Laboratories that run automated assays need somewhere to keep microplates beside a bench robot. Today people carry plates to the robot, and the line stops at night. We build automation cells for these laboratories and want an enclosed rotary plate hotel: a glazed cabinet that stores plates on a carousel, finds the one asked for and offers it outside the cabinet's left wall to the cell's own robot. We expect to build 40 a year.

The robot grips some plates by the long sides and some by the short sides, so either must be presentable. Every plate's 1D or 2D code is read before hand-over. The host speaks RS-232. Operators must see the plates from the front and both sides, and take them out by the batch without tools. The room is indoors, at 10 to 40 °C. Plates do get dropped, and liquid must not reach the electrics.

| Need | Target or limit |
|---|---|
| Plates | ANSI/SLAS 1-2004 (127.76 x 85.48 mm), up to 50 mm tall and 0.5 kg |
| Capacity | at least 90 |
| Any stored plate to hand-over | 25 s at most |
| Plate centre at hand-over | within 0.6 mm of the taught place |
| Size, doors shut, every position of moving parts | 1,100 wide, 850 deep, 1,150 mm high |
| Mass without plates | 130 kg at most |
| Mains | 230 V, mean draw 100 W at most |
| Doors | locked until motion has stopped; free in a power cut |
| Any opening left for plates | a reaching hand meets no moving part (ISO 13855) |
| Spill | 200 ml |
| Cost of parts | 9,000 euros at most |

## Design

**What the plates ask for**

Ninety plates of 0.5 kg are 45 kg on a turning table. A plate 50 mm tall must be lifted off its support before it is drawn out, so I take a slot pitch of 64 mm. Lifted by 4.5 mm, a plate still has 57 mm below the supports above it. Ten slots make a rack 685 mm tall, which leaves height for a plinth under the 1,150 mm limit.

Ten racks give 100 places. Their feet are 88 mm wide and start 139.5 mm from the axis, where a tenth of the circle is 90.6 mm wide. An eleventh rack would have only 82 mm.

**Fitting a carousel and a handler into one square**

The handler needs a lift, a swivel and a reach into the rack. The plate's centre in a rack lies 205 mm from the carousel's axis, and the swivel's axis stands 427 mm from it. The swivel needs 106 mm to the left wall and, with the lift behind it, 148 mm to the rear one. With the carousel in the middle, a square body would then measure about 856 mm, more than the 850 allowed in depth. I move the carousel 72 mm to the right and 64 mm forward instead, and the body shrinks to 720 mm square. The price is small gaps: the racks pass the right pane at about 7 mm.

**One plate that everything stands on**

A welded frame would need machining after welding to bring lift, carousel and hand-over into line. A routed 15 mm deck of 6061 plate carries all three, with seats cut in one set-up. Pockets 7 mm deep underneath take out about 4 kg. Posts of flat bar, and walls and roof of 1.5 mm steel, close the cabinet. All are sawn, or laser-cut and folded, so no tooling has to be paid off over 40 machines.

**Turning 50 kg without play**

With five full racks on one side and the others taken out, the table tilts with 319 N x 0.133 m = 42 N m. A crossed roller bearing 165 mm across and 22 mm high takes that as an equivalent load of about 0.9 kN, against 50.9 kN static. Two bearings on a shaft would need more height.

Full, the carousel has about 3.2 kg m². At 10 N m it reaches 90°/s in 0.5 s. A NEMA 23 motor of 1.2 N m drives it through a 7:1 gearbox and a 10:1 toothed belt, and its driver limits the current. The belt comes last, so the gearbox's 10 arcmin shrink to 1 arcmin at the table, or 0.06 mm at the plate. The brake gives 0.3 x 70 = 21 N m and stops a full table in about 0.25 s.

**Racks from sheet**

Milled shelves cost too much, and a mould doesn't pay at 800 shelf walls a year. So ten ledges are lanced out of each 1 mm aluminium sheet, which is spot-welded to a folded side. The ledges leave 68 mm between them for a blade 58 mm wide. Each rack drops over two pins and is held by one thumb screw, so a batch comes out by hand.

**Lifting and reaching**

The top slot needs 592 mm of lift, and the lift has 684. A belt lift with a 24-tooth pulley of 3 mm pitch moves 72 mm a turn, so a push of 400 N would take 4.6 N m and a gearbox. A 16 x 10 ball screw inside an extruded column does without one. With the brake on the motor, a broken belt between motor and screw would let the carriage sink, even onto a hand in the racks. So the brake sits on the screw's upper end, where 83 mm are free under the roof. Its 0.3 N m hold about 190 N at the carriage, against 38 N of weight. The moving parts and a plate weigh about 3.9 kg. Taken at the far plate, the one in the nest, 295 mm from the screw, they load the single block with 11.3 N m, a pair of about 290 N against a rating of 11.4 kN. The drive's 400 N peak needs about 0.7 N m of the motor's 1.2.

The reach is 201 mm. One slide of that travel needs a rail about 230 mm long, but the head is 176 mm across. Two stages of 102 mm on 136 mm rails fit. A pinion drives the first stage, and wire ropes move the blade twice as far. With the first stage at 1 m/s² this takes 4 x 0.6 + 0.2 = 2.6 N before friction, against 8 N rated. The blade is 7075, 2 mm thick under the plate: 315 N mm on a 58 x 2 mm section gives 8 MPa, and its tip sinks about 0.6 mm.

The swivel turns on its own crossed roller bearing through a 5:1 belt. Reaching 90°/s in 0.2 s takes under 0.1 N m of the 1 N m rated, before friction.

**Handing over outside the wall**

A fixed nest would show the robot only one side of the plate. This one turns through 270° on a post in two bearings, driven by a 10:1 gearmotor that needs about 0.03 N m of its 0.6 to reach 90°/s in 0.15 s. Acetal guides form a pocket of 128.4 x 86.1 mm. Play of 0.31 mm across and 0.32 mm along makes 0.45 mm into a corner, and gearbox backlash adds 0.13 mm, so the centre of a plate of nominal size stays within 0.58 mm.

**Hands, doors and spills**

Each door has a bolt at its foot and one at its top. Power throws them and springs draw them, so a power cut frees the doors. Bolts locked by springs would trap the plates.

After a cut a full carousel still turns for about 0.25 s, so a capacitor keeps the bolts thrown for 1 s. Four locks of 1.5 W and the safety controller of 4 W take 10 J in that time. Falling from 23 to 20 V, 0.33 F gives 0.5 x 0.33 x (23² - 20²) = 21 J. Brakes and motors are fed apart, and lose their power at once.

The port to the nest stays open. A shutter would add an axis to every hand-over, so a light curtain stands behind the port instead. It has to stand between the sweeps of head and nest, 95 to 99 mm from the swivel's axis, right at the edge of the head's sweep. Low down, the lift therefore creeps at 50 mm/s, with its force limited to about 140 N.

Most leads pass the deck in sealed glands. Rubber rims 6 mm high stand round the lift motor's recess and the cable chain's slot. On the deck, 200 ml is a film of about 0.4 mm. The holes of the lower door bolts would lead it to the electrics, so a rubber gasket 1 mm thick seals each to the lock under it, and the lock's screws end in blind holes. Such a hole can fill 16 mm deep, and the lock is IP67, which stands 1 m of water. The light curtain's sticks must still be bedded in sealant, as their spigots pass plain holes.

**Cables and electrics**

An energy chain feeds the carriage. The bearing and belt fill the 10 mm gap under the head, so a slip ring in the bearing's bore takes the leads on, where a cable loop would have no room.

Supply, controller, safety controller, capacitor and drivers lie on a drawer that pulls out 312 mm at the rear, with loops in the leads for that travel. The 100 W limit leads to a 150 W supply, which leaves 50 W for peaks. Whether that covers lift and carousel speeding up together has yet to be worked out.

**Building and servicing it**

The deck comes first, then the carousel, lowered into its slack belt before the motor is hooked in and drawn outward. Column and screw follow, with the brake on top, then the head, built on a bench and bolted to the lift. Legs, plinth, drawer, racks, walls, doors, roof and nest close the machine. A worn swivel belt comes out by unhooking its motor and lifting the head.

**Check against the brief**

- Plates and capacity: met, 100 places for 90 plates, with 57 mm of height for 50.
- Time: met by calculation. The top slot takes about 17 s at full speeds, creeping and half a turn of the nest included, which leaves 8 s for ramps, for reading the code and for a shutter at the port.
- Hand-over place: missed with undersize plates, otherwise to be tested. A plate of nominal size stays within 0.58 mm, but an undersize plate and play in the bearings add to that. The standard allows 0.5 mm under size where the guides touch the long sides, and 0.25 mm near the corners, where they touch the short ones. That makes 0.72 + 0.13 = 0.85 mm, so sprung guides must press the plate against two fixed sides. A trial must show that they shift a full plate and still let an empty one sink. Either side can face the robot, whose fingers must pass one guide that stands 14 mm above the seat.
- Size: met. It is 957 mm wide with the nest at its farthest, 766 deep over handles and 1,028 high over the roof screws. Allowed are 1,100, 850 and 1,150.
- Mass: met, about 105 kg by estimate, against 130.
- Mean draw: to be tested.
- Room at 10 to 40 °C: missed at the nest, otherwise to be tested. The plinth has vents but no fan, so supply and drivers must be measured at 40 °C. On a steel bench, a change of 20 K moves the plate in the nest by about 0.1 mm. On top of 0.58 mm that can exceed the 0.6 allowed, and only the sprung guides can make room for it.
- Doors: to be tested. After a normal stop they open 1 s later, by time alone, and swivel and shovel have no brakes, so they must have run out by then. In a power cut the capacitor's 21 J cover the 10 J of the same 1 s, and a full carousel stops in about 0.25 s. Then the doors are free.
- Open port: missed. The curtain is only a trip. By estimate ISO 13855 asks for 100 mm to the handler and 500 mm to the carousel, and the handler has almost none. The port needs a shutter after all, proved shut while carousel or swivel can move; what moves with it open, slides and creeping lift, must be shown to be harmless. Until then the cell must keep hands away. Room for the shutter must still be checked: between the sweeps of head and nest it has 4 mm, where the curtain's beams now pass.
- Spill: missed above the deck and at the curtain's unsealed holes, otherwise to be tested. At the lower door bolts at most 16 mm of liquid stand over gaskets and locks that are IP67. Above the deck, liquid can reach the bare board on the head, the four motors in the cabinet, whose encoders and plugs are on top, and the nest's motor through the cable hole in its arm. The board and the four motors need covers, and the hole a seal.
- Code reading: to be tested. With the blade home, the plate stands only 9 mm from the reader, so it has to be read partly extended.
- View, batches by hand and RS-232: met, by glazed doors and a pane in each side, one thumb screw a rack, and a 9-pin socket at the rear.
- Cost: not costed. All parts must be priced against the 9,000 euros before release. Lanced racks, folded steel walls and the absence of moulds serve it.

One more weak spot is the full carousel's inertia, about twenty times the motor's own through the gearing. Its ramps need tuning on the first machine. Another is the short belt between the lift's motor and its screw. With the doors open the brake holds the screw itself, but while the lift is driven the brake is off. If the belt breaks then, the carriage runs down until a stop drops the brake. That counts when the creeping lift has to be shown harmless at the port. A sensor on the screw must therefore drop the brake once the screw stops following the motor.

**Open points**

- Shutter, sprung guides, the screw's sensor, the curtain's sealant, the covers of head board and motors, and the nest arm's seal aren't yet in the model that follows.
- All of them hold up its release.

design.py (build123d, millimetres) builds the pieces and their assembly, and ends with product, the parts list, where each made piece names the folder of its shop programs. Its other words: bodies: what moves as one, the first standing still; joins: how the copies of a body hold; joints: a tree, each at 0 in the pose drawn; stops: copies that meet at the end of a range; couples: gears, screws, belts and cables; cables: drawn only; order: each copy with the way it comes from, and how far; show: about six seconds of the product at work; yearly: how many are made in a year; spec: the ratings, loads, sizes and flows of such a product; drives: what moves each axis; tools: tool points with their payload; unit: two parts of one bought reducer or screw. Part 1 of 6:

FILE: design.py
"""Enclosed rotary plate hotel: ten racks on a carousel, a lift with a swivelling, telescoping shovel, and a turning nest."""

import math
from functools import cache

from build123d import *


UP, DOWN, LEFT, RIGHT, FRONT, REAR = (0, 0, 1), (0, 0, -1), (-1, 0, 0), (1, 0, 0), (0, -1, 0), (0, 1, 0)
STANDING, HANGING = (Align.CENTER, Align.CENTER, Align.MIN), (Align.CENTER, Align.CENTER, Align.MAX)
CUT = Mode.SUBTRACT
SIDES = (-1, 1)


def polar(radius, angle, centre=(0, 0)):
    return centre[0] + radius * math.cos(math.radians(angle)), centre[1] + radius * math.sin(math.radians(angle))


def circle_of(radius, count, start=0, centre=(0, 0)):
    return [polar(radius, start + 360 * k / count, centre) for k in range(count)]


def grid_of(long, wide, centre=(0, 0)):
    return [(centre[0] + i * long / 2, centre[1] + j * wide / 2) for i in SIDES for j in SIDES]


def belt_span(pitch, large, small, teeth):
    """Centre distance at which a toothed belt lies taut on two pulleys."""
    r1, r2, span = large * pitch / math.tau, small * pitch / math.tau, teeth * pitch / 4
    for _ in range(30):
        lean = math.asin((r1 - r2) / span)
        span += (teeth * pitch - 2 * span * math.cos(lean) - r1 * (math.pi + 2 * lean) - r2 * (math.pi - 2 * lean)) / 2
    return span


# ---- Screws: clearance holes (ISO 273), coarse pitches, heads
CLEARANCE = {2.5: 2.9, 3: 3.4, 4: 4.5, 5: 5.5, 6: 6.6, 8: 9}
PITCH = {3: 0.5, 4: 0.7, 5: 0.8, 6: 1, 8: 1.25}
CAP_HEAD = {3: 5.5, 4: 7, 5: 8.5, 8: 13}
BUTTON_HEAD = {2.5: 4.7, 3: 5.7, 4: 7.6, 5: 9.5, 6: 10.5}
CONE_HEAD = 2.24  # ISO 10642, in diameters
COUNTERBORE = {3: 6, 4: 8, 5: 9.5, 8: 14.5}
CLINCH_HOLE = {3: 4.2, 4: 5.4}
DOWEL_GRIP = 0.02  # dowel holes are reamed so much under size
BEARING_GRIP = 0.01  # a journal that a bearing is pressed on is so much over size (m5)
DEEP_SINK = 0.5  # a head is sunk so far where that lets a stock length fill a short thread

# ---- Labware: the microplate of ANSI/SLAS 1-2004, 127.76 x 85.48, and the pocket that takes it on blade and nest
POCKET_LENGTH, POCKET_WIDTH = 128.4, 86.1

# ---- Plinth and deck
HALF = 360  # the body is square
PLINTH_Z, DECK_Z, DECK_T, TOP_Z = 40, 145, 15, 1025
UNDER_Z = DECK_Z - DECK_T
SHEET, BEND_R = 1.5, 1.5
FOLD = SHEET + BEND_R
FLOOR_Z = PLINTH_Z + SHEET
FEET = [(side * 312, y) for side in SIDES for y in (-235, 300)]
FOOT_D, FOOT_TOP_D, FOOT_H, FOOT_STUD = 34, 21, 15, 55
LEG_D, LEG_THREAD, LEG_TOP_THREAD, LEG_SINK = 36, 34, 18, 8.6
DECK_POCKET_DEPTH, DECK_POCKET_R = 7, 15
DECK_POCKETS = [(x, y) for x, middle in (((-285, -165), -20), ((-145, -25), -20), ((175, 285), -115)) for y in ((-325, -135), (middle, 75), (95, 240))]
DECK_POCKETS += [((-5, 155), (-325, -175)), ((-5, 155), (35, 265))]
HATCH, HATCH_SIZE, HATCH_LAP = (28, -297), (376, 76), (14, 8)  # in the floor, behind the status panel
HATCH_SCREWS = grid_of(HATCH_SIZE[0] + HATCH_LAP[0], 50)
PANEL_W, PANEL_H, PANEL_T, PANEL_Z = 420, 50, 2, 85
PANEL_FIELD, PANEL_RIM = (404, 41), 1
BAR_W, BAR_H, BAR_X, BAR_T = 255, 8, -14, 4
BUTTON_X, BUTTON_HOLE = 140, 16.2
PILOT_D, PILOTS = 4, [(195, 17), (195, 7.5)]  # from the panel's middle

# ---- Cabinet
WALL_H = TOP_Z - DECK_Z
OPENING = 327  # half the doorway
POST_A, POST_B, POST_H = 25, 20, WALL_H - SHEET
FRONT_POST = (OPENING + POST_A / 2, -HALF + SHEET + POST_B / 2)
REAR_POST = (HALF - FOLD - POST_B / 2, HALF - 2 * SHEET - POST_A / 2)
POSTS = [(side * x, y) for x, y in (FRONT_POST, REAR_POST) for side in SIDES]
REAR_FLANGE_X, REAR_PORT_X = 341.5, 261
REAR_SCREW_Z = (40, 440, 840)  # above the deck
SILL_W, SILL_Y, SILL_SCREW_X, SILL_SCREW_Y = 22, (-325, 120), 347, (-250, 90)  # the walls' bottom flange
WINDOW_Y, WINDOW_Z, WINDOW_R = 280, (195, 962), 38
STEP_Y, STEP_Z, STEP_R = 120, 332, 18
PANE_T, PANE_LAP, PANE_PLAY = 6, 12, 1
TAPE_T, TAPE_W = 0.6, 9  # foam tape lets the acrylic grow on the steel
PANE_REBATE = SHEET + TAPE_T
# Clips behind a side pane: a point of the window's edge, and the way out of the window there
PANE_CLIPS = [((side * WINDOW_Y, z), 90 - 90 * side) for side in SIDES for z in (440, 790)] + [((side * 130, WINDOW_Z[1]), 90) for side in SIDES] + [((-70, WINDOW_Z[0]), -90), ((250, STEP_Z), -90)]
PANE_STUD_OUT, PANE_STUD_FLANGE, PANE_CLIP_T = 19, (5.5, 0.8), 1
# The port's light curtain: a stick on the deck behind each jamb
CURTAIN_SIZE, CURTAIN_X, CURTAIN_Y, CURTAIN_LUG, CURTAIN_SPIGOT = (12, 20, 150), -350.5, (131, 313), (19.5, 3), 6
CURTAIN_SCREWS, CURTAIN_WINDOW = [(13.5, side * 5) for side in SIDES], (-2.5, 1.5)  # the beams pass between the sweeps of head and nest
PORT_Y, PORT_SIZE, PORT_R = 212, 143, 15
PORT_RIM, PORT_LAP = 10, 8.5
PORT_SCREWS = [(-PORT_SIZE / 2 + PORT_RIM / 2, 72), (PORT_SIZE / 2 - PORT_RIM / 2, 72), (0, PORT_SIZE - PORT_RIM / 2)]
REAR_HOLE_D, REAR_HOLE = 8, (321, 983)
ROOF_SKIRT, ROOF_SKIRT_END = 20, 320
HEADER_Z, LIP_Z, LIP_Y = 985, (944, 961), -349.5
CATCH_X, CATCH_Z, CATCH_SIZE, CATCH_PITCH = 31, 951, (30, 11, 2.7), 20
STRIKER_W, STRIKER_T, STRIKER_NOTCH = 17, 0.8, (11.5, 5)  # each end is hollowed: centre and radius
DOOR_SWITCH_X, DOOR_SWITCH_L = 10.5, 20
DOOR_STOP_SIZE, DOOR_STOP_GAP, DOOR_STOP_SCREWS = (28, 14, 10), 0.5, [(side * 7, 0) for side in SIDES]
LAMP_L, LAMP_Y = 500, -285
LINTEL_SIZE, LINTEL_Z, LINTEL_SCREW_X = (2 * (OPENING + POST_A), 20, 15), 977, (-6.5, 6.5)  # behind the header, for the upper door locks
POST_BACK = FRONT_POST[1] + POST_B / 2
LINTEL_MID_Z, LINTEL_BACK = LINTEL_Z + LINTEL_SIZE[2] / 2, POST_BACK + LINTEL_SIZE[1]

# ---- Doors: x runs from the middle of the doorway toward the hinge
DOOR_X, DOOR_Z, DOOR_Y, DOOR_T = (1, 326), (147, 960), -357, 4
FRAME_X, FRAME_Z, FRAME_T, FRAME_W = (2, 325), (149, 935), 4, 17
RAIL_Z, RAIL_W = 554, 18
STIFFENER = (10, 10, 700)
CORNER_L, CORNER_W, CORNER_T, CORNER_SCREW = 40, 15, 3, 30
HINGE_Z, HINGE_H, HINGE_LEAF, HINGE_Y, KNUCKLE_D = (320, 849), 50, 22, -365.5, 10.4
HINGE_SCREW_X, HINGE_SCREW_PITCH = POST_A / 2, 32
HINGE_HEEL = OPENING - DOOR_X[1]  # the door's leaf ends with the pane, clear of the post and the wall's edge
HANDLE_X, HANDLE_W, HANDLE_H, HANDLE_RIDGE = 52, 54, 110, 15
GRIP_W, GRIP_H, GRIP_X = 24, 82, 2
HANDLE_SCREWS = [(-9, side * 46) for side in SIDES]
PANE_BACK = DOOR_Y + DOOR_T
DOOR_STOP = (0, PANE_BACK + FRAME_T + DOOR_STOP_GAP + DOOR_STOP_SIZE[1] / 2)
# Each door is bolted at its foot and at its top. A lock's case has a depth, and its screws stand so far behind the bolt
LOCK_X, LOCK_Y, LOCK_W, LOCK_H, LOCK_FRONT, LOCK_FLANGE = 62, PANE_BACK + FRAME_T + 8.5, 30, 40, 7, (50, 3)
LOCK_BOLT_D, LOCK_STROKE, LOCK_FLOOR, LOCK_DEPTH, TOP_LOCK_DEPTH = 8, 12, 5, 20, 24
LOCK_GASKET_T = 1  # between the deck and a lower lock
LOCK_SCREWS, TOP_LOCK_SCREWS = [[(side * 20, behind) for side in SIDES] for behind in (3, 10.5)]
KEEPER_SIZE, KEEPER_Z, KEEPER_HOLE, KEEPER_PITCH = (40, 16.5, 10), (FRAME_Z[0] + 5.5, FRAME_Z[1] - 5.5), 9, 28

# ---- Racks: x runs outward from the carousel's axis, z up from the turntable
RACKS, SLOTS, SLOT_PITCH = 10, 10, 64
RACK_BACK, RACK_FRONT, RACK_MID = 139.5, 270, 210
RACK_FOOT_T, RACK_FOOT_W, RACK_FOOT_FRONT, RACK_H = 8, 88, 266, 675
RACK_OPENING, LEDGE_T = 87, 1  # 1.5 over the SLAS width
RACK_INSIDE = RACK_OPENING / 2 + LEDGE_T
SIDE_REAR, SIDE_FOLD, SIDE_FOLD_L = 150, 35, 18
RACK_FLANGE_X, RACK_FLANGE_Y = (156, 254), 27
RACK_SCREW_X, RACK_SCREW_Y = (166, 246), 35
SIGHT_D = 3
LEDGE_Z, LEDGE_L, LEDGE_W = 28, 96, 10
SLOT_L, TAB_H, TAB_RISE = 131, 5, 2.5  # a plate lies between the tabs at the two ends of its ledges, 2.6 looser than on the blade
TAB_LEAD = (0.8, 1.8)  # width and height of the bevel on a tab's top
SLOT_MID = RACK_BACK + SLOT_L / 2
LEDGE_SHEET_W, LEDGE_SHEET_Z = 117, (13, 618)
LEAD_ANGLE, LEAD_LAND, LEAD_STOP, LEAD_TIP = 30, 0.2, 2, 0.2  # the bevel that leads a plate in, and how far its vee reaches past the sheet
SPINE_W, SPINE_DEPTH, SPINE_SHORT, SPINE_SCREW_Y = 35, 18, 15, 9
RACK_PIN_X, RACK_PIN_D, RACK_CLAMP_X = (178, 236), 6, 254
RACK_PIN_L, RACK_PIN_NOSE, RACK_PIN_SINK = 18, (2.6, 3), 10

# ---- Carousel
CAROUSEL = (72, -64)
CAROUSEL_POSE = 137  # direction of the rack next to the handler
TABLE_D, TABLE_Z, TABLE_T = 544, 162, 10
TABLE_BEARING = dict(bore=80, outer=165, width=22, rollers=124, roller=8.8, holes=10, inner_circle=97, outer_circle=148, screw=5, head=9.5, sink=5.4)
TABLE_REGISTER, REGISTER_PLAY = 1.5, 0.12
TABLE_BEARING_Z = TABLE_Z + TABLE_REGISTER - TABLE_BEARING["width"]
TABLE_BELT = dict(pitch=5, large=200, small=20, teeth=270, width=9)  # HTD 5M, 10:1
RING_BORE, RING_T, RING_REGISTER, RING_SCREWS, RING_SINK = 282, 15, 1, circle_of(148.5, 8, 9), 7
RING_TEETH_H, RING_FLANGE = 12, 1
TARGET_R, SENSOR_GAP = 115, 0.8
TABLE_BELT_Z, TABLE_MOTOR_WAY = 154, 55  # the drive stands beside the table, in the rear right corner
PILLAR_H, PILLAR_AF, PILLAR_STUD, BELT_HOOK = 25, 7, 6, 18  # its plate's pillars, and how far inward it is hooked into the belt
BEAM_R, BEAM_ASIDE, BEAM_HOLE, REFLECTOR_D = 279, -24.5, 9.5, 40  # a beam looks up the racks' fronts, where a prong of the blade passes
# Its sensor stands in a plate that three screws tilt on an O-ring 8 x 3; all three lie outside the turntable
TILT_PLATE, TILT_RING, TILT_GAP, TILT_SCREWS = (38, 4), (8, 3), 2.4, [polar(13, angle) for angle in (0, 110, -110)]

# ---- Toothed belts by pitch: back and land from the pitch line, groove radius and depth, radius of the pulley's tips
HTD = {5: dict(back=1.17, land=0.57, groove=1.6, depth=2.16, tip=0.57), 3: dict(back=0.8, land=0.38, groove=0.95, depth=1.22, tip=0.3)}

# ---- Closed-loop steppers, NEMA 23, 17 and 11 faces
NEMA23 = dict(side=56.4, length=56, holes=47.14, screw=5, flange=5, pilot=38.1, shaft=8, out=21, encoder=18)
NEMA17 = dict(side=42.3, length=40, holes=31, screw=3, deep=4.5, pilot=22, shaft=5, out=20, encoder=16)
NEMA11 = dict(side=28, length=51, holes=23, screw=2.5, pitch=0.45, deep=2.5, pilot=22, shaft=5, out=20, encoder=12, plug=(12, 7, 4))
TABLE_GEARMOTOR = dict(NEMA23, gearbox=45, shaft=12, out=26)  # planetary, 7:1
NEST_GEARMOTOR = dict(NEMA17, length=20, gearbox=28, shaft=6, out=24, encoder=12)  # planetary, 10:1
BRAKE_L, SHAFT_FLAT, TENSION, MOTOR_PLUG, HUB_L = 38, 0.5, 6, (14, 14, 8), 7
MOTOR_PLATE_SIZE, MOTOR_PLATE_SCREWS, MOTOR_SINK = (94, 60, 5), grid_of(76, 28), 9

# ---- Lift
COLUMN_X, COLUMN_Y, COLUMN_H, CAP_T = (-190, -134), (304.5, 356), 783, 12
COLUMN_WALL, COLUMN_FRONT, COLUMN_BOSS = 3, 6.5, 10
CAP_SINK, CAP_HOLE_X, COLUMN_SLOT, COLUMN_SLOT_SIZE = 5.5, 9, (-177, 915), (25, 4, 1.5)
COLUMN_SCREWS = [(x, y) for x in (COLUMN_X[0] + 5, COLUMN_X[1] - 5) for y in (COLUMN_Y[0] + 5.5, COLUMN_Y[1] - 5)]
LIFT_RAIL_X, LIFT_RAIL_Y, LIFT_RAIL_Z, LIFT_RAIL_L = -164, 305, 547, 760
RAIL15 = dict(width=15, height=15, waist=11, pitch=60, screw=4, head=7.5, sink=5.3, top=28, gap=4.3, block=34, length=61.4, steel=39.4, holes=(26, 26), deep=5)
LIFT_BLOCK_Z, LIFT_RANGE = 198, (-1, 683)
SCREW = (-162, 332)  # ball screw 16 x 10, inside the column
SCREW_D, SCREW_LEAD, SCREW_Z, SCREW_END_Z, JOURNAL_L = 16, 10, (172, 931), 108, 24
NUT_Z, NUT_D, NUT_L, NUT_FLANGE, NUT_FLATS, NUT_FLANGE_T, NUT_SCREWS = 192, 28, 57, 48, 40, 10, circle_of(19, 4, 45)
THRUST = dict(bore=12, outer=28, width=8)  # 7001, a pair
FLOATING = dict(bore=10, outer=26, width=8)  # 6000
HOUSING_D, HOUSING_PILOT, HOUSING_BORE, HOUSING_SCREWS, COVER_T, COVER_GAP = 41, 28, 23, circle_of(17.5, 4), 3, 0.2
BUFFER_D, BUFFER_BORE, BUFFER_T = 28, 18, 6
# The brake on the screw's upper end: diameter and height of case and hub; its lead is clipped to the column's left face
LIFT_BRAKE, BRAKE_HUB, BRAKE_SCREWS, COLUMN_CLIP_Y = (46, 28), (18, 16), circle_of(19, 3, 90), 342
LIFT_BELT = dict(pitch=3, large=24, small=24, teeth=110, width=9)  # HTD 3M, 1:1
LIFT_BELT_Z, LIFT_MOTOR_WAY = 122, -6
LIMIT_X, LIMIT_Z, LIFT_FLAG_Z = -141.5, 182, 198
# Two switches on a block behind the carriage see it over its lowest 13, where it stands at the port; x from the block's middle
SWITCH_BLOCK_X, SWITCH_BLOCK_SIZE, SWITCH_BLOCK_SCREWS, PORT_SWITCH_X, PORT_SWITCH_H = -160, (64, 12, 19), [(-16, 0), (24, 0)], (-26, 14), 15

# ---- Carriage
SWIVEL = (-254, PORT_Y)
CARRIAGE_Z, CARRIAGE_T, CARRIAGE_R, CARRIAGE_LOBE = 147, 10, 88, ((-190, -104), (180, 277))
UPRIGHT_X, UPRIGHT_T, UPRIGHT_H = (-183, -120), 8, 73
UPRIGHT_Y = LIFT_RAIL_Y - RAIL15["top"] - UPRIGHT_T
UPRIGHT_SCREW_X = (-170, -144, -126)
NUT_ARM_X, NUT_ARM_T, NUT_NECK, NUT_ARM_SCREW_Z = (-132, -120), 20, 26, (197, 207)
GROOVE_WAY, GROOVE_W, GROOVE_DEPTH, GROOVE_L = 19.5, 7.4, 5.8, 150  # the cables' way to the swivel's bore
GROOVE_COVER_R, GROOVE_COVER_SIZE, GROOVE_COVER_SCREWS = 73, (104, 26, 2), [(side * 30, -side * 8) for side in SIDES]
SLIP_PLUG, SLIP_PLUG_ROOM = (18, 11, 4.8), (25, 11.4, 7)  # the slip ring's leads part at a plug under that cover
CHAIN_X, CHAIN_Y, CHAIN_R, CHAIN_LOOP_Z = -88, 295, 38, 607
CHAIN_W, CHAIN_T, CHAIN_INSIDE, CHAIN_PITCH, CHAIN_END_Z, CHAIN_END_L = 26, 15, (18, 10), 20, (152, 232), 25
CHAIN_LEG, CHAIN_TAIL, CHAIN_PAD = 350, 105, 4
CHAIN_SCREWS = [(side * 5, 11) for side in SIDES]
BRACKET_T = 2
CHAIN_FOOT_SCREWS, CHAIN_ARM_SCREWS = [(-95, 280), (-81, 280)], [(-126, 312), (-126, 328)]

# ---- Swivel and head: in the head x runs toward the blade's tip, y to its left
HEAD_POSE = math.degrees(math.atan2(CAROUSEL[1] - SWIVEL[1], CAROUSEL[0] - SWIVEL[0]))
SWIVEL_RANGE = (-230, 5)
SWIVEL_BEARING = dict(bore=20, outer=70, width=12, rollers=41.5, roller=4.8, holes=6, inner_circle=28, outer_circle=57, screw=3, head=6.5, sink=3.3)
SWIVEL_BELT = dict(pitch=3, large=90, small=18, teeth=141, width=6)  # HTD 3M, 5:1
SWIVEL_BELT_Z, SWIVEL_MOTOR_WAY, SWIVEL_MOTOR_Z, SWIVEL_HOOK = 163.2, 7, 179, 12
SWIVEL_FOOT_SCREWS = [(side * 11, -37) for side in SIDES]
HEAD_Z, HEAD_T, HEAD_R, HEAD_RING_H, HEAD_TEETH_H = 167, 6, 88, 7.5, 7.1
HEAD_TOP = HEAD_Z + HEAD_T
SWIVEL_BEARING_Z = HEAD_Z - SWIVEL_BEARING["width"]
CHANNEL_WAY, CHANNEL_ENDS, CHANNEL_W, CHANNEL_DEPTH = 120, (-68, 78), 6, 3.8
BYPASS, BYPASS_W = [(-22, 1), (0, 11.5), (22, 1)], 4  # along and across the channel
SLIP_D, SLIP_Z, SLIP_COLLAR, SLIP_KEY = 12.5, (149, 168.8), (16, 1), (11, 5.9, 3.8)  # the slip ring in the swivel's bore
SLIP_ROOM, SLIP_NOTCH = (14, 2.5), (4, 1.5)  # a lug under its collar lies in a notch of the carriage's spigot
STOP_R, STOP_D, STOP_L = 70, 4, 14
STAND_OUTLINE, STAND_H, STAND_LEG_Y, SHELF_T = [(-52, -50), (-52, 22), (-83, 22), (-83, -24), (-70, -50)], 24, -36, 4
STAND_SCREWS, READER_SCREWS = [(-57.5, -43), (-67, -42)], [(-67, side * 14) for side in SIDES]
READER_X, READER_SIZE = -67.5, (31, 44, 35)
HEAD_BOARD, HEAD_BOARD_SIZE, HEAD_BOARD_HOLES, SPACER_H = (-10, -62), (60, 26), [(side * 26, 0) for side in SIDES], 4

# ---- Shovel
RAIL9 = dict(width=9, height=6.5, waist=7.4, pitch=20, screw=3, head=6, sink=3.5, top=10, gap=2, block=20, length=28.9, steel=18.9, holes=(10, 15), deep=3)
STAGE, SLIDE_RAIL_L = 102, 136  # each of the two stages
BLADE_RANGE = (-1.5, STAGE)  # at home the blade hangs in its ropes, clear of its stop
LOWER_RAIL, LOWER_BLOCK_X = (13, 27), -39.5
UPPER_RAIL_X, UPPER_BLOCK_X, BLADE_STOP_D, BLADE_STOP_L = -15, -67, 3, 8
SLIDE_STOPS = [(LOWER_BLOCK_X + travel + side * (RAIL9["length"] + STOP_D) / 2, LOWER_RAIL[1] - 7.5) for side, travel in ((-1, 0), (1, STAGE))]
BLADE_STOPS = [(UPPER_BLOCK_X + travel + side * (RAIL9["length"] + BLADE_STOP_D) / 2, 7.5) for side, travel in zip(SIDES, BLADE_RANGE)]
MIDDLE_Z, MIDDLE_T, MIDDLE_X, MIDDLE_FLOOR_Y, MIDDLE_WEB_Y, MIDDLE_WING = 174, 3, (-88, 54), -8, (10.5, 14), ((-68, 26), 54.6)
WING_Z = HEAD_TOP + RAIL9["top"]
MODULE, PINION_TEETH, BACKLASH, PINION, PINION_HUB = 0.8, 18, 0.06, (39, 63), (12, 7)
GEAR_RACK_X, GEAR_RACK_W, GEAR_W, GEAR_RACK_SCREW_X = (-68, 45), 8, 6, (-60, -20, 20)
PITCH_LINE = PINION[1] - MODULE * PINION_TEETH / 2
GEAR_RACK_SCREWS = [(x, PITCH_LINE + MODULE - GEAR_RACK_W + 3) for x in GEAR_RACK_SCREW_X]
SHOVEL_MOTOR_Z, SHOVEL_FOOT_SCREWS = 197, [(-28, 0), (-28, 9)]
SHEAVES, SHEAVE_D, SHEAVE_H, ROPE_R, ROPE_D, ROPE_Z = [(-77, -26.5), (47, -20)], 15, 4, 6.5, 0.45, 180
BLADE_STRANDS, HEAD_STRANDS = [[y + side * ROPE_R for _, y in SHEAVES] for side in (1, -1)]  # y of the rear strand, which draws the blade in, and of the front one
ROPE_SLOT, FERRULE, FERRULE_SEAT, FERRULE_SINKS = 1, (2, 3), 2.2, (3, 1.2)  # made-up ropes drop into slots; how deep each strand's ferrule lies in the blade's anchor
BLADE_ANCHOR, BLADE_ANCHOR_H, BLADE_ANCHOR_SCREW = ((-69, -63), (-22, -11)), 9, (-66, -16.3)
HEAD_ANCHOR, HEAD_ANCHOR_H, HEAD_ANCHOR_CUT, HEAD_ANCHOR_SCREWS = ((34.5, 44.5), (-49.5, -24)), 11, (6.5, 6), [(39.5, -39), (39.5, -46)]
ANCHOR_SHIFT = 2  # the head's anchor slides on its screws, to set the blade's home
TERMINAL_L, TERMINAL_COLLAR, TERMINAL_SEAT, TAKE_UP = 24, (4.4, 2), 4.6, 3
ROPE_SPRING = dict(wire=0.7, outer=4.8, active_coils=8, free_length=14, fitted_length=10.5)  # 4.3 N/mm, 15 N as fitted
BLADE_Z = MIDDLE_Z + MIDDLE_T + RAIL9["top"]
BLADE_T, BLADE_SEAT, BLADE_W, BLADE_MID, BLADE_LIP, BLADE_LEAD, BLADE_FORK, BLADE_SINK = 5, 2, 58, 21, 3.5, 2.5, 40, 1.5
# Two guides centre the plate as the blade draws it in
CENTRING_T, CENTRING_RISE, CENTRING_FRONT, CENTRING_FLARE, CENTRING_W = 4, 16, 68, (11, 3), (11.5, 8.5)
LEFT_GUIDE_SCREWS, RIGHT_GUIDE_SCREWS = [(-26, 64), (-6, 64)], [(-46, -47.3), (52, -47.3)]

# ---- Flat sensors look up from a spot near their nose: where their screws stand, and the way that they point
SENSOR_SIZE, SENSOR_SCREW, SENSOR_SPOT, SENSOR_TAIL = (23, 8, 7.4), 5, 14, 5
SHOVEL_SENSOR, PLATE_SENSOR, SWIVEL_SENSOR = ((-14, 43), 0), ((-30, -39.5), 0), ((43, 53), 180)
NEST_SENSOR, NEST_EYE = ((-19.5, 9), -90), ((36, -18), 180)
SHOVEL_TARGET = polar(SENSOR_SPOT, SHOVEL_SENSOR[1], SHOVEL_SENSOR[0])
SWIVEL_TARGET = polar(math.hypot(*polar(SENSOR_SPOT, SWIVEL_SENSOR[1], SWIVEL_SENSOR[0])), -35)  # it never crosses the belt

# ---- Nest station: x from the post
NEST = (-475, PORT_Y)
BOX_L, BOX_W, BOX_Z = 140, 50, (72, 159)
ARM_T, ARM_HEAD_L, ARM_CABLE_X, ARM_HOLE_X = 8, 42, 52, (-7, 6)
ARM_Z = BOX_Z[1] - ARM_T
NEST_BEARING = dict(bore=17, outer=30, width=7)  # 6903, a pair
BOSS_W, BOSS_H, BOSS_BORE, BOSS_SINK, NEST_JOURNAL_L = 46, 8, 26, 3.5, 13.5
ROOT_T, ROOT_Z, ROOT_WING_W, ROOT_WING_T, ROOT_WING_TOP = 10, 79, 76, 3, 128
ROOT_DECK_SCREWS, ROOT_WING_SCREWS, ROOT_CABLE_Z = [(side * 13, DECK_Z - DECK_T / 2) for side in SIDES], [(side * 31.5, 113) for side in SIDES], 102
ARM_SCREW_Y, BOX_SCREW_X, BOX_HOLE, BOX_HOLE_D = 18, (30, 94), (101, 118), 14
BOX_SADDLE, BOX_SADDLE_SIZE = (97, 103), (17, 8, 6)
NEST_POST_D, NEST_POST_Z, NEST_SCREW_Z, FLAG_Z, NEST_SCREWS = 20, (BOX_Z[1], 181), 164.5, 168.5, [(side * 6.5, 0) for side in SIDES]
NEST_POSE, NEST_OFFSET, NEST_Z, NEST_H, NEST_FLOOR, NEST_RAIL = 90, 44, 180, 14, 5, 8
NEST_FORK_X, NEST_WINDOW = 78, (38, 48, 48)
GUIDE_W, GUIDE_T, GUIDE_RISE, GUIDE_LEAD, GUIDE_PITCH, GUIDE_SCREW_Z = 9, 4, 3, 2, 70, 7
TALL_GUIDE_W, TALL_GUIDE_T, TALL_GUIDE_H = 14, 8, 28

# ---- Electrics, on a drawer that pulls out of the plinth's rear
DRAWER_W, DRAWER_FRONT, DRAWER_T, DRAWER_RIM, DRAWER_FACE_W, DRAWER_SCREWS = 560, -50, 2, 12, 620, grid_of(596, 50)
TIE_BAR_W, TIE_BAR_H, TIE_SLOTS, TIE_SLOT = 500, 52, range(-230, 231, 20), (8, 3)
RUNNERS, RUNNER_SHOULDER, DRAWER_TRAVEL = [(side * 262, -35) for side in SIDES], (8, 2), 312
PULL_SCREWS, PULL_D, PULL_H = [(side * 48, 0) for side in SIDES], 10, 32
DRAWER_Z = FLOOR_Z + DRAWER_T
SUPPLY, SUPPLY_SIZE, SUPPLY_HOLES = (215, 170), (159, 97, 30), (117, 77)
LARGE_DRIVER, SMALL_DRIVER = (76, 118, 34), (55, 86, 21)
LARGE_DRIVERS, SMALL_DRIVERS = [(95, 235), (10, 235)], [(-70, 219), (-135, 219), (-200, 219)]
SAFETY_UNIT, SAFETY_SIZE = (-222, 90), (100, 124, 34)
CAPACITOR, CAPACITOR_SIZE = (-252, 205), (40, 70, 26)  # keeps the doors locked for 1 s after a power cut
CONTROLLER, CONTROLLER_SIZE, BOARD_T, STANDOFF_L = (-60, 100), (200, 120), 1.6, 8
CONTROLLER_HOLES = grid_of(190, 110) + [(0, 55), (0, -55)]
LIGHT_BOARD_X, LIGHT_BOARD_H, LIGHT_BOARD_HOLES, LIGHT_BOARD_NUT = (-150, 204), 44, [(-135, -15), (-10, 15), (112, -15), (180, -15)], 25
INLET_X, INLET_CUT, INLET_SCREWS = 250, (27.5, 47.5), 40  # IEC 60320 C14
SERIAL_X, SERIAL_CUT, SERIAL_SCREWS = 150, (19.6, 11.4), 25  # D-sub 9
SERIAL_POSTS = [(side * SERIAL_SCREWS / 2, 0) for side in SIDES]
STOP_SOCKET_X, STOP_SOCKET_D = 100, 12
PLUG_H = 7
CONTROLLER_PLUGS = {"nest driver": (-76, 44), "shovel driver": (-49, 44), "swivel driver": (-22, 44), "lift driver": (22, 44), "table driver": (50, 44), "supply": (79, 44),
                    "nest home": (-88, 30), "nest eye": (-75, 30), "head": (-56, 30), "swivel home": (-37, 30), "lift home": (-24, 30), "table home": (-11, 30), "beam": (2, 30), "lift brake": (18, 30), "table brake": (34, 30),
                    "serial": (-88, -44), "lights": (-30, -50), "button": (20, -50), "safety": (50, -50), "lamp": (80, -50)}
HEAD_PLUGS = {"controller": (11, 5), "reader": (-13, -6), "shovel": (11, -6), "plate": (-13, 5)}
LIGHT_PLUG = (-60, -14)
INLET_STUD, BOND_STUD, TRAY_STUD, EARTH_SCREW = (205, 310), (125, 55), (320, 230), (165, 240)
VENTS, VENT_SIZE = [(x, y) for x in range(170, 261, 15) for y in (-95, -155)], (45, 5)
REAR_VENT_X = range(-260, -79, 15)
BUSH_HOLE, BUSH_GRIP, LIFT_LEAD_L = 10, 8, 68
DOOR_WIRE_Y, CLIP_RISE, CLIP_X, CLIP_Z, LINTEL_CLIP_X = -303, 7.5, (60, 280), (260, 560, 900), (30, -120, -290)
POST_WIRE = (OPENING + 5, POST_BACK + CLIP_RISE)

# ---- Spills stay on the deck: leads pass it in glands M12 x 1.5, the driver's holes are plugged, and rubber rims stand round its two openings
GLAND_D, GLAND_PITCH, GLAND_THREAD, GLAND_APART, POST_GLAND, SENSOR_GLAND = 12, 1.5, 8, 26, (328, -328), (-205, 325)
DRIVER_HOLE, DRIVER_HOLES = 10, [(x, UPRIGHT_Y + UPRIGHT_T / 2) for x in UPRIGHT_SCREW_X]
CHAIN_SLOT, CHAIN_RIM, CHAIN_RIM_OPENING = (20, 11.5), (28, 21.5, 5), (18, 6)
MOTOR_RECESS, RIM_W, RIM_H = (MOTOR_PLATE_SIZE[0] + TENSION + 1, MOTOR_PLATE_SIZE[1] + 2, 6), 4, 6

TABLE_SPAN = belt_span(*[TABLE_BELT[key] for key in ("pitch", "large", "small", "teeth")])
TABLE_MOTOR = polar(TABLE_SPAN, TABLE_MOTOR_WAY, CAROUSEL)
LIFT_MOTOR = polar(belt_span(*[LIFT_BELT[key] for key in ("pitch", "large", "small", "teeth")]), LIFT_MOTOR_WAY, SCREW)
SWIVEL_MOTOR = polar(belt_span(*[SWIVEL_BELT[key] for key in ("pitch", "large", "small", "teeth")]), SWIVEL_MOTOR_WAY, SWIVEL)
LIFT_SEAT = Location(LIFT_MOTOR, LIFT_MOTOR_WAY)
PILLARS, LIFT_SEAT_SCREWS = [[polar(across, way + 90, polar(along, way, motor)) for along, across in MOTOR_PLATE_SCREWS] for motor, way in ((TABLE_MOTOR, TABLE_MOTOR_WAY), (LIFT_MOTOR, LIFT_MOTOR_WAY))]
TABLE_SENSOR = polar(TARGET_R, 180, CAROUSEL)
BEAM = polar(BEAM_ASIDE, HEAD_POSE + 90, polar(math.sqrt(BEAM_R ** 2 - BEAM_ASIDE ** 2), HEAD_POSE + 180, CAROUSEL))
TILT_PLACE = Location(BEAM, math.degrees(math.atan2(BEAM[1] - CAROUSEL[1], BEAM[0] - CAROUSEL[0])))
LOCKS, CURTAINS = [(side * LOCK_X, LOCK_Y) for side in SIDES], [(CURTAIN_X, y) for y in CURTAIN_Y]
SWITCH_BLOCK = (SWITCH_BLOCK_X, CARRIAGE_LOBE[1][1] + SENSOR_GAP + SENSOR_SIZE[2] + SWITCH_BLOCK_SIZE[1] / 2)
LIFT_CABLE_HOLE, TABLE_CABLE_HOLE = polar(LIFT_LEAD_L, LIFT_MOTOR_WAY, LIFT_MOTOR), polar(LIFT_LEAD_L, TABLE_MOTOR_WAY + 90, TABLE_MOTOR)
TABLE_BRAKE_HOLE = polar(GLAND_APART, TABLE_MOTOR_WAY, TABLE_CABLE_HOLE)
CABLE_HOLES = [LIFT_CABLE_HOLE, TABLE_CABLE_HOLE, TABLE_BRAKE_HOLE]
BUNDLE_HOLES = [SENSOR_GLAND, *[(side * POST_GLAND[0], POST_GLAND[1]) for side in SIDES]]
STOP_ARC = 2 * math.degrees(math.asin(STOP_D / 2 / STOP_R))
SWIVEL_STOPS = [polar(STOP_R, HEAD_POSE + end + side * STOP_ARC) for side, end in zip(SIDES, SWIVEL_RANGE)]
DRIVER_STUDS = [(x, y + side * (size[1] / 2 - 4)) for size, places in ((LARGE_DRIVER, LARGE_DRIVERS), (SMALL_DRIVER, SMALL_DRIVERS), (SAFETY_SIZE, [SAFETY_UNIT]), (CAPACITOR_SIZE, [CAPACITOR])) for x, y in places for side in SIDES]


# ======================================================================== Features

def facing(way, points):
    """Places whose z looks out of a face: for a hole that starts there, or a screw that bears there."""
    return [Plane(origin=point, z_dir=way).location for point in points]


def above(z, points):
    return facing(UP, [(x, y, z) for x, y in points])


def below(z, points):
    return facing(DOWN, [(x, y, z) for x, y in points])


def relative(points, origin):
    return [(x - origin[0], y - origin[1]) for x, y in points]


def shifted(points, by):
    return [(x + by[0], y + by[1]) for x, y in points]


def block(x, y, z, mode=Mode.ADD):
    with Locations((sum(x) / 2, sum(y) / 2, sum(z) / 2)):
        Box(abs(x[1] - x[0]), abs(y[1] - y[0]), abs(z[1] - z[0]), mode=mode)


def disc(d, z, mode=Mode.ADD):
    with Locations((0, 0, min(z))):
        Cylinder(d / 2, abs(z[1] - z[0]), align=STANDING, mode=mode)


def holes(places, d, depth):
    with Locations(*places):
        Cylinder(d / 2, depth, align=HANGING, mode=CUT)


def counterbored(places, screw, depth, sink):
    holes(places, CLEARANCE[screw], depth)
    holes(places, COUNTERBORE[screw], sink)


def countersunk(places, screw, depth, sink=0):
    holes(places, CLEARANCE[screw], depth)
    with Locations(*places):
        Cone(screw / 2, CONE_HEAD * screw / 2 + sink, (CONE_HEAD - 1) * screw / 2 + sink, align=HANGING, mode=CUT)


def circles(part, d, z):
    """The round edges of that diameter at that height."""
    return [edge for edge in part.edges().filter_by(GeomType.CIRCLE) if abs(2 * edge.radius - d) < 0.01 and abs(edge.arc_center.Z - z) < 0.01]


def corners(sketch, points):
    return [min(sketch.vertices(), key=lambda vertex: math.dist((vertex.X, vertex.Y), point)) for point in points]


def folded(line, t=SHEET):
    """The section of a folded sheet whose middle runs along the line, bent at a radius of one thickness."""
    ways = [(Vector(b) - Vector(a)).normalized() for a, b in zip(line, line[1:])]
    normals = [Vector(-way.Y, way.X) for way in ways]
    mitres = [(a + b) * (t / 2 / (1 + a.dot(b))) for a, b in zip([normals[0], *normals], [*normals, normals[-1]])]
    left, right = [[tuple(Vector(point) + mitre * side)[:2] for point, mitre in zip(line, mitres)] for side in (1, -1)]
    with BuildSketch() as section:
        Polygon(*right, *left[::-1], align=None)
        for k in range(1, len(line) - 1):
            inner, outer = (left[k], right[k]) if ways[k - 1].cross(ways[k]).Z > 0 else (right[k], left[k])
            fillet(corners(section, [inner]), t)
            fillet(corners(section, [outer]), 2 * t)
    return section.sketch


def fold_along_x(line, x, t=SHEET):
    extrude(Plane.YZ.offset(min(x)) * folded(line, t), amount=abs(x[1] - x[0]), dir=RIGHT)


def fold_along_y(line, y, t=SHEET):
    extrude(Plane.XZ.offset(-min(y)) * folded(line, t), amount=abs(y[1] - y[0]), dir=REAR)


def fold_along_z(line, z, t=SHEET):
    extrude(Plane.XY.offset(min(z)) * folded(line, t), amount=abs(z[1] - z[0]), dir=UP)


def pulley_radius(pitch, teeth):
    return teeth * pitch / math.tau - HTD[pitch]["land"]


def groove_circle(pitch, teeth):
    return pulley_radius(pitch, teeth) - HTD[pitch]["depth"] + HTD[pitch]["groove"]


def tooth_arcs(pitch, teeth, turn=0):
    """From the land before a groove to the land before the next: start, end, centre and sense of tip, groove, tip and land."""
    form, outside, centre = HTD[pitch], pulley_radius(pitch, teeth), groove_circle(pitch, teeth)
    tip_circle, apart = outside - form["tip"], form["groove"] + form["tip"]
    half = math.degrees(math.acos((centre ** 2 + tip_circle ** 2 - apart ** 2) / (2 * centre * tip_circle)))
    groove, tips = Vector(polar(centre, turn)), [Vector(polar(tip_circle, turn + side * half)) for side in SIDES]
    flanks = [groove + (tip - groove) * (form["groove"] / apart) for tip in tips]
    lands = [Vector(polar(outside, turn + angle)) for angle in (-half, half, 360 / teeth - half)]
    return [(lands[0], flanks[0], tips[0], 1), (*flanks, groove, -1), (flanks[1], lands[1], tips[1], 1), (lands[1], lands[2], Vector(), 1)]


def toothed(pitch, teeth):
    """The outline of an HTD pulley, with rounded tips and a groove on +x."""
    with BuildSketch() as outline:
        with BuildLine():
            for k in range(teeth):
                for start, end, centre, sense in tooth_arcs(pitch, teeth, 360 * k / teeth):
                    chord = (end - start).normalized()
                    ThreePointArc(start, centre + Vector(chord.Y, -chord.X) * (sense * (start - centre).length), end)
        make_face()
    return outline.sketch


def port_outline(width, height, radius):
    """A doorway that stands on y = 0, with round upper corners."""
    with BuildSketch() as outline:
        Rectangle(width, height, align=(Align.CENTER, Align.MIN))
        fillet(outline.vertices().group_by(Axis.Y)[-1], radius)
    return outline.sketch


def window_outline(lap):
    """A side window, grown by the lap: x is the cabinet's y, y the height above the deck."""
    y, low, high, step = WINDOW_Y + lap, WINDOW_Z[0] - lap - DECK_Z, WINDOW_Z[1] + lap - DECK_Z, STEP_Z - lap - DECK_Z
    knee = STEP_Y + lap * math.tan(math.radians(22.5))
    outside = [(-y, low), (knee - (step - low), low), (y, high), (-y, high)]
    with BuildSketch() as outline:
        Polygon(*outside[:2], (knee, step), (y, step), *outside[2:], align=None)
        fillet(corners(outline, outside), WINDOW_R + lap)
        fillet(corners(outline, [(knee, step)]), WINDOW_R - lap)
        fillet(corners(outline, [(y, step)]), STEP_R + lap)
    return outline.sketch


def rail_holes(rail, length):
    count = int((length - 12) // rail["pitch"]) + 1
    return [(k - (count - 1) / 2) * rail["pitch"] for k in range(count)]


# ======================================================================== Plinth and deck

def make_deck():
    """Everything stands on it or hangs from it; z = 0 is its top."""
    bearing, seat = TABLE_BEARING, TABLE_BEARING_Z - DECK_Z
    with BuildPart() as deck:
        Box(2 * HALF, 2 * HALF, DECK_T, align=HANGING)
        with BuildSketch(Plane.XY.offset(-DECK_T)):  # pockets leave ribs
            for x, y in DECK_POCKETS:
                with Locations((sum(x) / 2, sum(y) / 2)):
                    RectangleRounded(x[1] - x[0], y[1] - y[0], DECK_POCKET_R)
        extrude(amount=DECK_POCKET_DEPTH, mode=CUT)
        holes(above(0, [CAROUSEL]), bearing["outer"] + REGISTER_PLAY, -seat)  # seat of the carousel bearing's outer ring
        holes(above(0, [CAROUSEL]), bearing["rollers"] + 10, 1 - seat)
        chamfer(circles(deck, bearing["outer"] + REGISTER_PLAY, 0), 0.5)
        holes(above(seat, circle_of(bearing["outer_circle"] / 2, bearing["holes"], 0, CAROUSEL)), 5, DECK_T + seat)
        with BuildSketch():  # the lift motor's plate slides in a recess, to tighten the belt
            with Locations(LIFT_SEAT):
                RectangleRounded(*MOTOR_RECESS)
        extrude(amount=-MOTOR_SINK, mode=CUT)
        with BuildSketch():  # window for its pulley, and the chain's cable way
            with Locations(LIFT_SEAT):
                RectangleRounded(NEMA23["side"] + TENSION + 1, NEMA23["side"] + 1.6, 6)
            with Locations((CHAIN_X, CHAIN_Y - CHAIN_R)):
                SlotOverall(*CHAIN_SLOT)
        extrude(amount=-DECK_T, mode=CUT)
        holes(above(-MOTOR_SINK, LIFT_SEAT_SCREWS), 4, DECK_T - MOTOR_SINK)
        counterbored(above(0, FEET), 8, DECK_T, LEG_SINK)
        holes(above(0, POSTS), CLEARANCE[8], DECK_T)
        holes(above(0, COLUMN_SCREWS), CLEARANCE[5], DECK_T)
        holes(above(0, [SCREW]), HOUSING_PILOT, DECK_T)
        holes(above(0, shifted(HOUSING_SCREWS, SCREW)), CLEARANCE[3], DECK_T)
        holes(above(0, CABLE_HOLES + BUNDLE_HOLES), GLAND_D, DECK_T)
        holes(above(0, DRIVER_HOLES), DRIVER_HOLE, DECK_T)  # for the driver
        holes(above(0, [TABLE_SENSOR]), 8, DECK_T)  # M8 x 1
        holes(above(0, [BEAM]), BEAM_HOLE, DECK_T)
        holes([TILT_PLACE * place for place in above(0, TILT_SCREWS)], 3, 6)
        holes(above(0, LOCKS), LOCK_BOLT_D + 0.5, DECK_T)  # the door bolts rise through it
        holes(above(0, CURTAINS), CURTAIN_SPIGOT + 0.1, DECK_T)
        holes(above(0, PILLARS + [point for stick in CURTAINS for point in shifted(CURTAIN_SCREWS, stick)]), 4, DECK_T)
        holes(below(-DECK_T, [point for lock in LOCKS for point in shifted(LOCK_SCREWS, lock)]), 4, 9)  # blind, so that no spill comes down them
        holes(above(0, [*CHAIN_FOOT_SCREWS, EARTH_SCREW, *shifted(DOOR_STOP_SCREWS, DOOR_STOP), *shifted(SWITCH_BLOCK_SCREWS, SWITCH_BLOCK), *[(side * SILL_SCREW_X, y) for side in SIDES for y in SILL_SCREW_Y]]), 4, DECK_T)
        holes(facing(LEFT, [(-HALF, PORT_Y + y, z - DECK_Z) for y, z in ROOT_DECK_SCREWS]), 5, 13)
    return deck.part


@cache
def make_motor_plate():
    """Carries a NEMA 23 motor; its slots tighten the belt"""
    long, wide, thick = MOTOR_PLATE_SIZE
    with BuildPart() as plate:
        with BuildSketch():
            RectangleRounded(long, wide, 6)
            Circle(NEMA23["pilot"] / 2 + 0.2, mode=CUT)
            with Locations(*MOTOR_PLATE_SCREWS):
                SlotCenterToCenter(TENSION, CLEARANCE[4], mode=CUT)
        extrude(amount=thick)
        holes(above(thick, grid_of(NEMA23["holes"], NEMA23["holes"])), 5, thick)
    return plate.part


def make_motor_rim():
    """Bonded to the deck round the lift motor's recess"""
    long, wide, radius = MOTOR_RECESS
    with BuildPart() as rim:
        with BuildSketch():
            RectangleRounded(long + 2 * RIM_W, wide + 2 * RIM_W, radius + RIM_W)
            RectangleRounded(*MOTOR_RECESS, mode=CUT)
        extrude(amount=RIM_H)
    return rim.part


def make_chain_rim():
    """Bonded over the chain's slot; it stretches over the plugs and closes round the cables"""
    with BuildPart() as rim:
        with BuildSketch():
            RectangleRounded(*CHAIN_RIM)
            SlotOverall(*CHAIN_RIM_OPENING, mode=CUT)
        extrude(amount=RIM_H)
    return rim.part

def make_tilt_plate():
    """Aims the beam: a twelfth of a turn of one screw moves it by 2 at the roof"""
    across, thick = TILT_PLATE
    with BuildPart() as plate:
        Cylinder(across / 2, thick, align=STANDING)
        holes(above(thick, [(0, 0)]), 8, thick)  # M8 x 1
        holes(above(thick, TILT_SCREWS), CLEARANCE[3], thick)
    return plate.part


def make_switch_block():
    """Holds both port switches toward the carriage's rear edge"""
    _, deep, high = SWITCH_BLOCK_SIZE
    with BuildPart() as bar:
        Box(*SWITCH_BLOCK_SIZE, align=STANDING)
        countersunk(above(high, SWITCH_BLOCK_SCREWS), 4, high)
        holes(facing(FRONT, [(x, -deep / 2, PORT_SWITCH_H) for x in PORT_SWITCH_X]), 3, 8)
    return bar.part


@cache
def make_leg():
    """Carries the deck; the foot's stud and lock nut hold the plinth tray under it"""
    length = UNDER_Z - FLOOR_Z
    with BuildPart() as leg:
        Cylinder(LEG_D / 2, length, align=STANDING)
        chamfer(leg.edges().filter_by(GeomType.CIRCLE), 1)
        holes(below(0, [(0, 0)]), 8, LEG_THREAD)
        holes(above(length, [(0, 0)]), 8, LEG_TOP_THREAD)
    return leg.part


def make_plinth_tray():
    """The plinth's floor and skirts, with open corner seams; the rear one parts for the drawer; z = 0 is its underside."""
    mid, flat, height, panel, way = HALF - SHEET / 2, HALF - FOLD, UNDER_Z - PLINTH_Z, PANEL_Z - PLINTH_Z, DRAWER_W / 2 + 2
    section = [(-mid, height), (-mid, SHEET / 2), (mid, SHEET / 2), (mid, height)]
    with BuildPart() as tray:
        fold_along_x(section, (-flat, flat))
        fold_along_y(section, (-flat, flat))
        block((-way, way), (flat - FOLD, HALF), (0, height), CUT)
        with BuildSketch():  # floor
            with Locations(*VENTS):
                SlotOverall(*VENT_SIZE, rotation=90)
            with Locations(HATCH):
                RectangleRounded(*HATCH_SIZE, 8)
            with Locations(*shifted(RUNNERS, (0, DRAWER_TRAVEL / 2 - 1))):  # these guide the drawer, hold it down and stop it
                SlotCenterToCenter(DRAWER_TRAVEL + 2, RUNNER_SHOULDER[0] + 0.6, rotation=90)
        extrude(amount=SHEET, mode=CUT)
        holes(below(0, FEET), CLEARANCE[8], SHEET)
        holes(below(0, shifted(HATCH_SCREWS, HATCH)), CLINCH_HOLE[3], SHEET)
        holes(below(0, [TRAY_STUD]), 4, SHEET)
        with BuildSketch(Plane.XZ.offset(HALF)):  # front skirt, behind the status panel
            with Locations((0, panel)):
                with Locations((BAR_X, 0)):
                    RectangleRounded(BAR_W + 4, BAR_H + 4, 2)
                with Locations((BUTTON_X, 0)):
                    Circle(BUTTON_HOLE / 2)
                with Locations(*PILOTS):
                    Circle(PILOT_D / 2 + 0.5)
                with Locations(*LIGHT_BOARD_HOLES):
                    Circle(CLINCH_HOLE[3] / 2)
        extrude(amount=-SHEET, mode=CUT)
        holes(facing(REAR, [(x, HALF, panel + z) for x, z in DRAWER_SCREWS]), CLINCH_HOLE[4], SHEET)
        holes(facing(LEFT, [(-HALF, PORT_Y + y, z - PLINTH_Z) for y, z in ROOT_WING_SCREWS]), CLINCH_HOLE[4], SHEET)
        holes(facing(LEFT, [(-HALF, PORT_Y, ROOT_CABLE_Z - PLINTH_Z)]), 16, SHEET)
    return tray.part


def make_floor_hatch():
    """Gives access to the light board and the button"""
    with BuildPart() as hatch:
        with BuildSketch():
            RectangleRounded(*[size + 2 * lap for size, lap in zip(HATCH_SIZE, HATCH_LAP)], 4)
        extrude(amount=SHEET)
        holes(below(0, HATCH_SCREWS), CLEARANCE[3], SHEET)
    return hatch.part


def make_drawer():
    """Slides on the plinth's floor, so all its fasteners are flush below; its face takes the sockets, and all leads are tied to the bar at its front; z = 0 is its underside"""
    t, mid, half, panel, top = DRAWER_T, DRAWER_T / 2, DRAWER_W / 2, PANEL_Z - FLOOR_Z, UNDER_Z - FLOOR_Z - 0.5
    flat, bar = half - 2 * t, DRAWER_FRONT - 3 * t
    with BuildPart() as drawer:
        fold_along_x([(DRAWER_FRONT, mid), (HALF + mid, mid), (HALF + mid, top)], (-flat, flat), t)
        fold_along_y([(mid - half, DRAWER_RIM), (mid - half, mid), (half - mid, mid), (half - mid, DRAWER_RIM)], (DRAWER_FRONT, HALF - 4 * t), t)
        for side in SIDES:  # bend reliefs
            block((side * (flat - t), side * half), (HALF - 4 * t, HALF + t), (0, DRAWER_RIM), CUT)
        block((-DRAWER_FACE_W / 2, DRAWER_FACE_W / 2), (HALF, HALF + t), (4 * t, top))
        fold_along_x([(0, mid), (bar + mid, mid), (bar + mid, TIE_BAR_H)], (-TIE_BAR_W / 2, TIE_BAR_W / 2), t)
        with BuildSketch(Plane.XZ.offset(-bar)):
            with Locations(*[(x, TIE_BAR_H - 8) for x in TIE_SLOTS]):
                SlotOverall(*TIE_SLOT)
        extrude(amount=-t, mode=CUT)
        with BuildSketch(Plane.XZ.offset(-HALF - t)):
            with Locations((INLET_X, panel)):
                RectangleRounded(*INLET_CUT, 2)
                with GridLocations(INLET_SCREWS, 1, 2, 1):
                    Circle(CLINCH_HOLE[3] / 2)
            with Locations((SERIAL_X, panel)):
                RectangleRounded(*SERIAL_CUT, 2)
                SlotCenterToCenter(SERIAL_SCREWS, 3.2)
            with Locations((STOP_SOCKET_X, panel)):
                Circle(STOP_SOCKET_D / 2 + 0.1)
            with Locations(*[(x, panel) for x in REAR_VENT_X]):
                SlotOverall(*VENT_SIZE, rotation=90)
            with Locations(*shifted(DRAWER_SCREWS + PULL_SCREWS, (0, panel))):
                Circle(CLEARANCE[5] / 2)
        extrude(amount=t, mode=CUT)
        countersunk(below(0, grid_of(*SUPPLY_HOLES[::-1], SUPPLY)), 3, t)
        holes(below(0, shifted(CONTROLLER_HOLES, CONTROLLER)), CLINCH_HOLE[3], t)
        holes(below(0, RUNNERS), CLINCH_HOLE[4], t)
        holes(below(0, DRIVER_STUDS), 3, t)
        holes(below(0, [INLET_STUD, BOND_STUD]), 4, t)
    return drawer.part


def make_status_panel():
    with BuildPart() as panel:
        with BuildSketch():
            RectangleRounded(PANEL_W, PANEL_H, 1)
            with Locations((BAR_X, 0)):
                Rectangle(BAR_W + 0.2, BAR_H + 0.2, mode=CUT)
            with Locations((BUTTON_X, 0)):
                Circle(BUTTON_HOLE / 2, mode=CUT)
            with Locations(*PILOTS):
                Circle(PILOT_D / 2 + 0.05, mode=CUT)
        extrude(amount=PANEL_T + PANEL_RIM)
        with BuildSketch(Plane.XY.offset(PANEL_T)):  # the field lies deeper than the border
            RectangleRounded(*PANEL_FIELD, 2)
        extrude(amount=PANEL_RIM, mode=CUT)
    return panel.part


def make_light_bar():
    with BuildPart() as bar:
        with BuildSketch():
            Rectangle(BAR_W, BAR_H)
        extrude(amount=BAR_T)
    return bar.part


@cache
def make_light_pipe():
    with BuildPart() as pipe:
        Cylinder(PILOT_D / 2, 8, align=STANDING)
    return pipe.part


def make_controller_board():
    """Microcontroller, RS-232, brake and lamp switches, and a plug for every driver and sensor and for the safety controller"""
    with BuildPart() as board:
        with BuildSketch():
            Rectangle(*CONTROLLER_SIZE)
            with Locations(*CONTROLLER_HOLES):
                Circle(3.2 / 2, mode=CUT)
        extrude(amount=BOARD_T)
    return board.part


def make_light_board():
    """Lights the bar and the two pilot lights; the button passes through it"""
    with BuildPart() as board:
        with BuildSketch():
            with Locations((sum(LIGHT_BOARD_X) / 2, 0)):
                Rectangle(LIGHT_BOARD_X[1] - LIGHT_BOARD_X[0], LIGHT_BOARD_H)
            with Locations((BUTTON_X, 0)):
                Circle(LIGHT_BOARD_NUT / 2, mode=CUT)
            with Locations(*LIGHT_BOARD_HOLES):
                Circle(3.2 / 2, mode=CUT)
        extrude(amount=BOARD_T)
    return board.part


# ======================================================================== Cabinet

def corner_post(wide, deep):
    with BuildPart() as post:
        Box(wide, deep, POST_H, align=STANDING)
        holes(below(0, [(0, 0)]), 8, 20)
        holes(above(POST_H, [(0, 0)]), 6, 14)
    return post.part
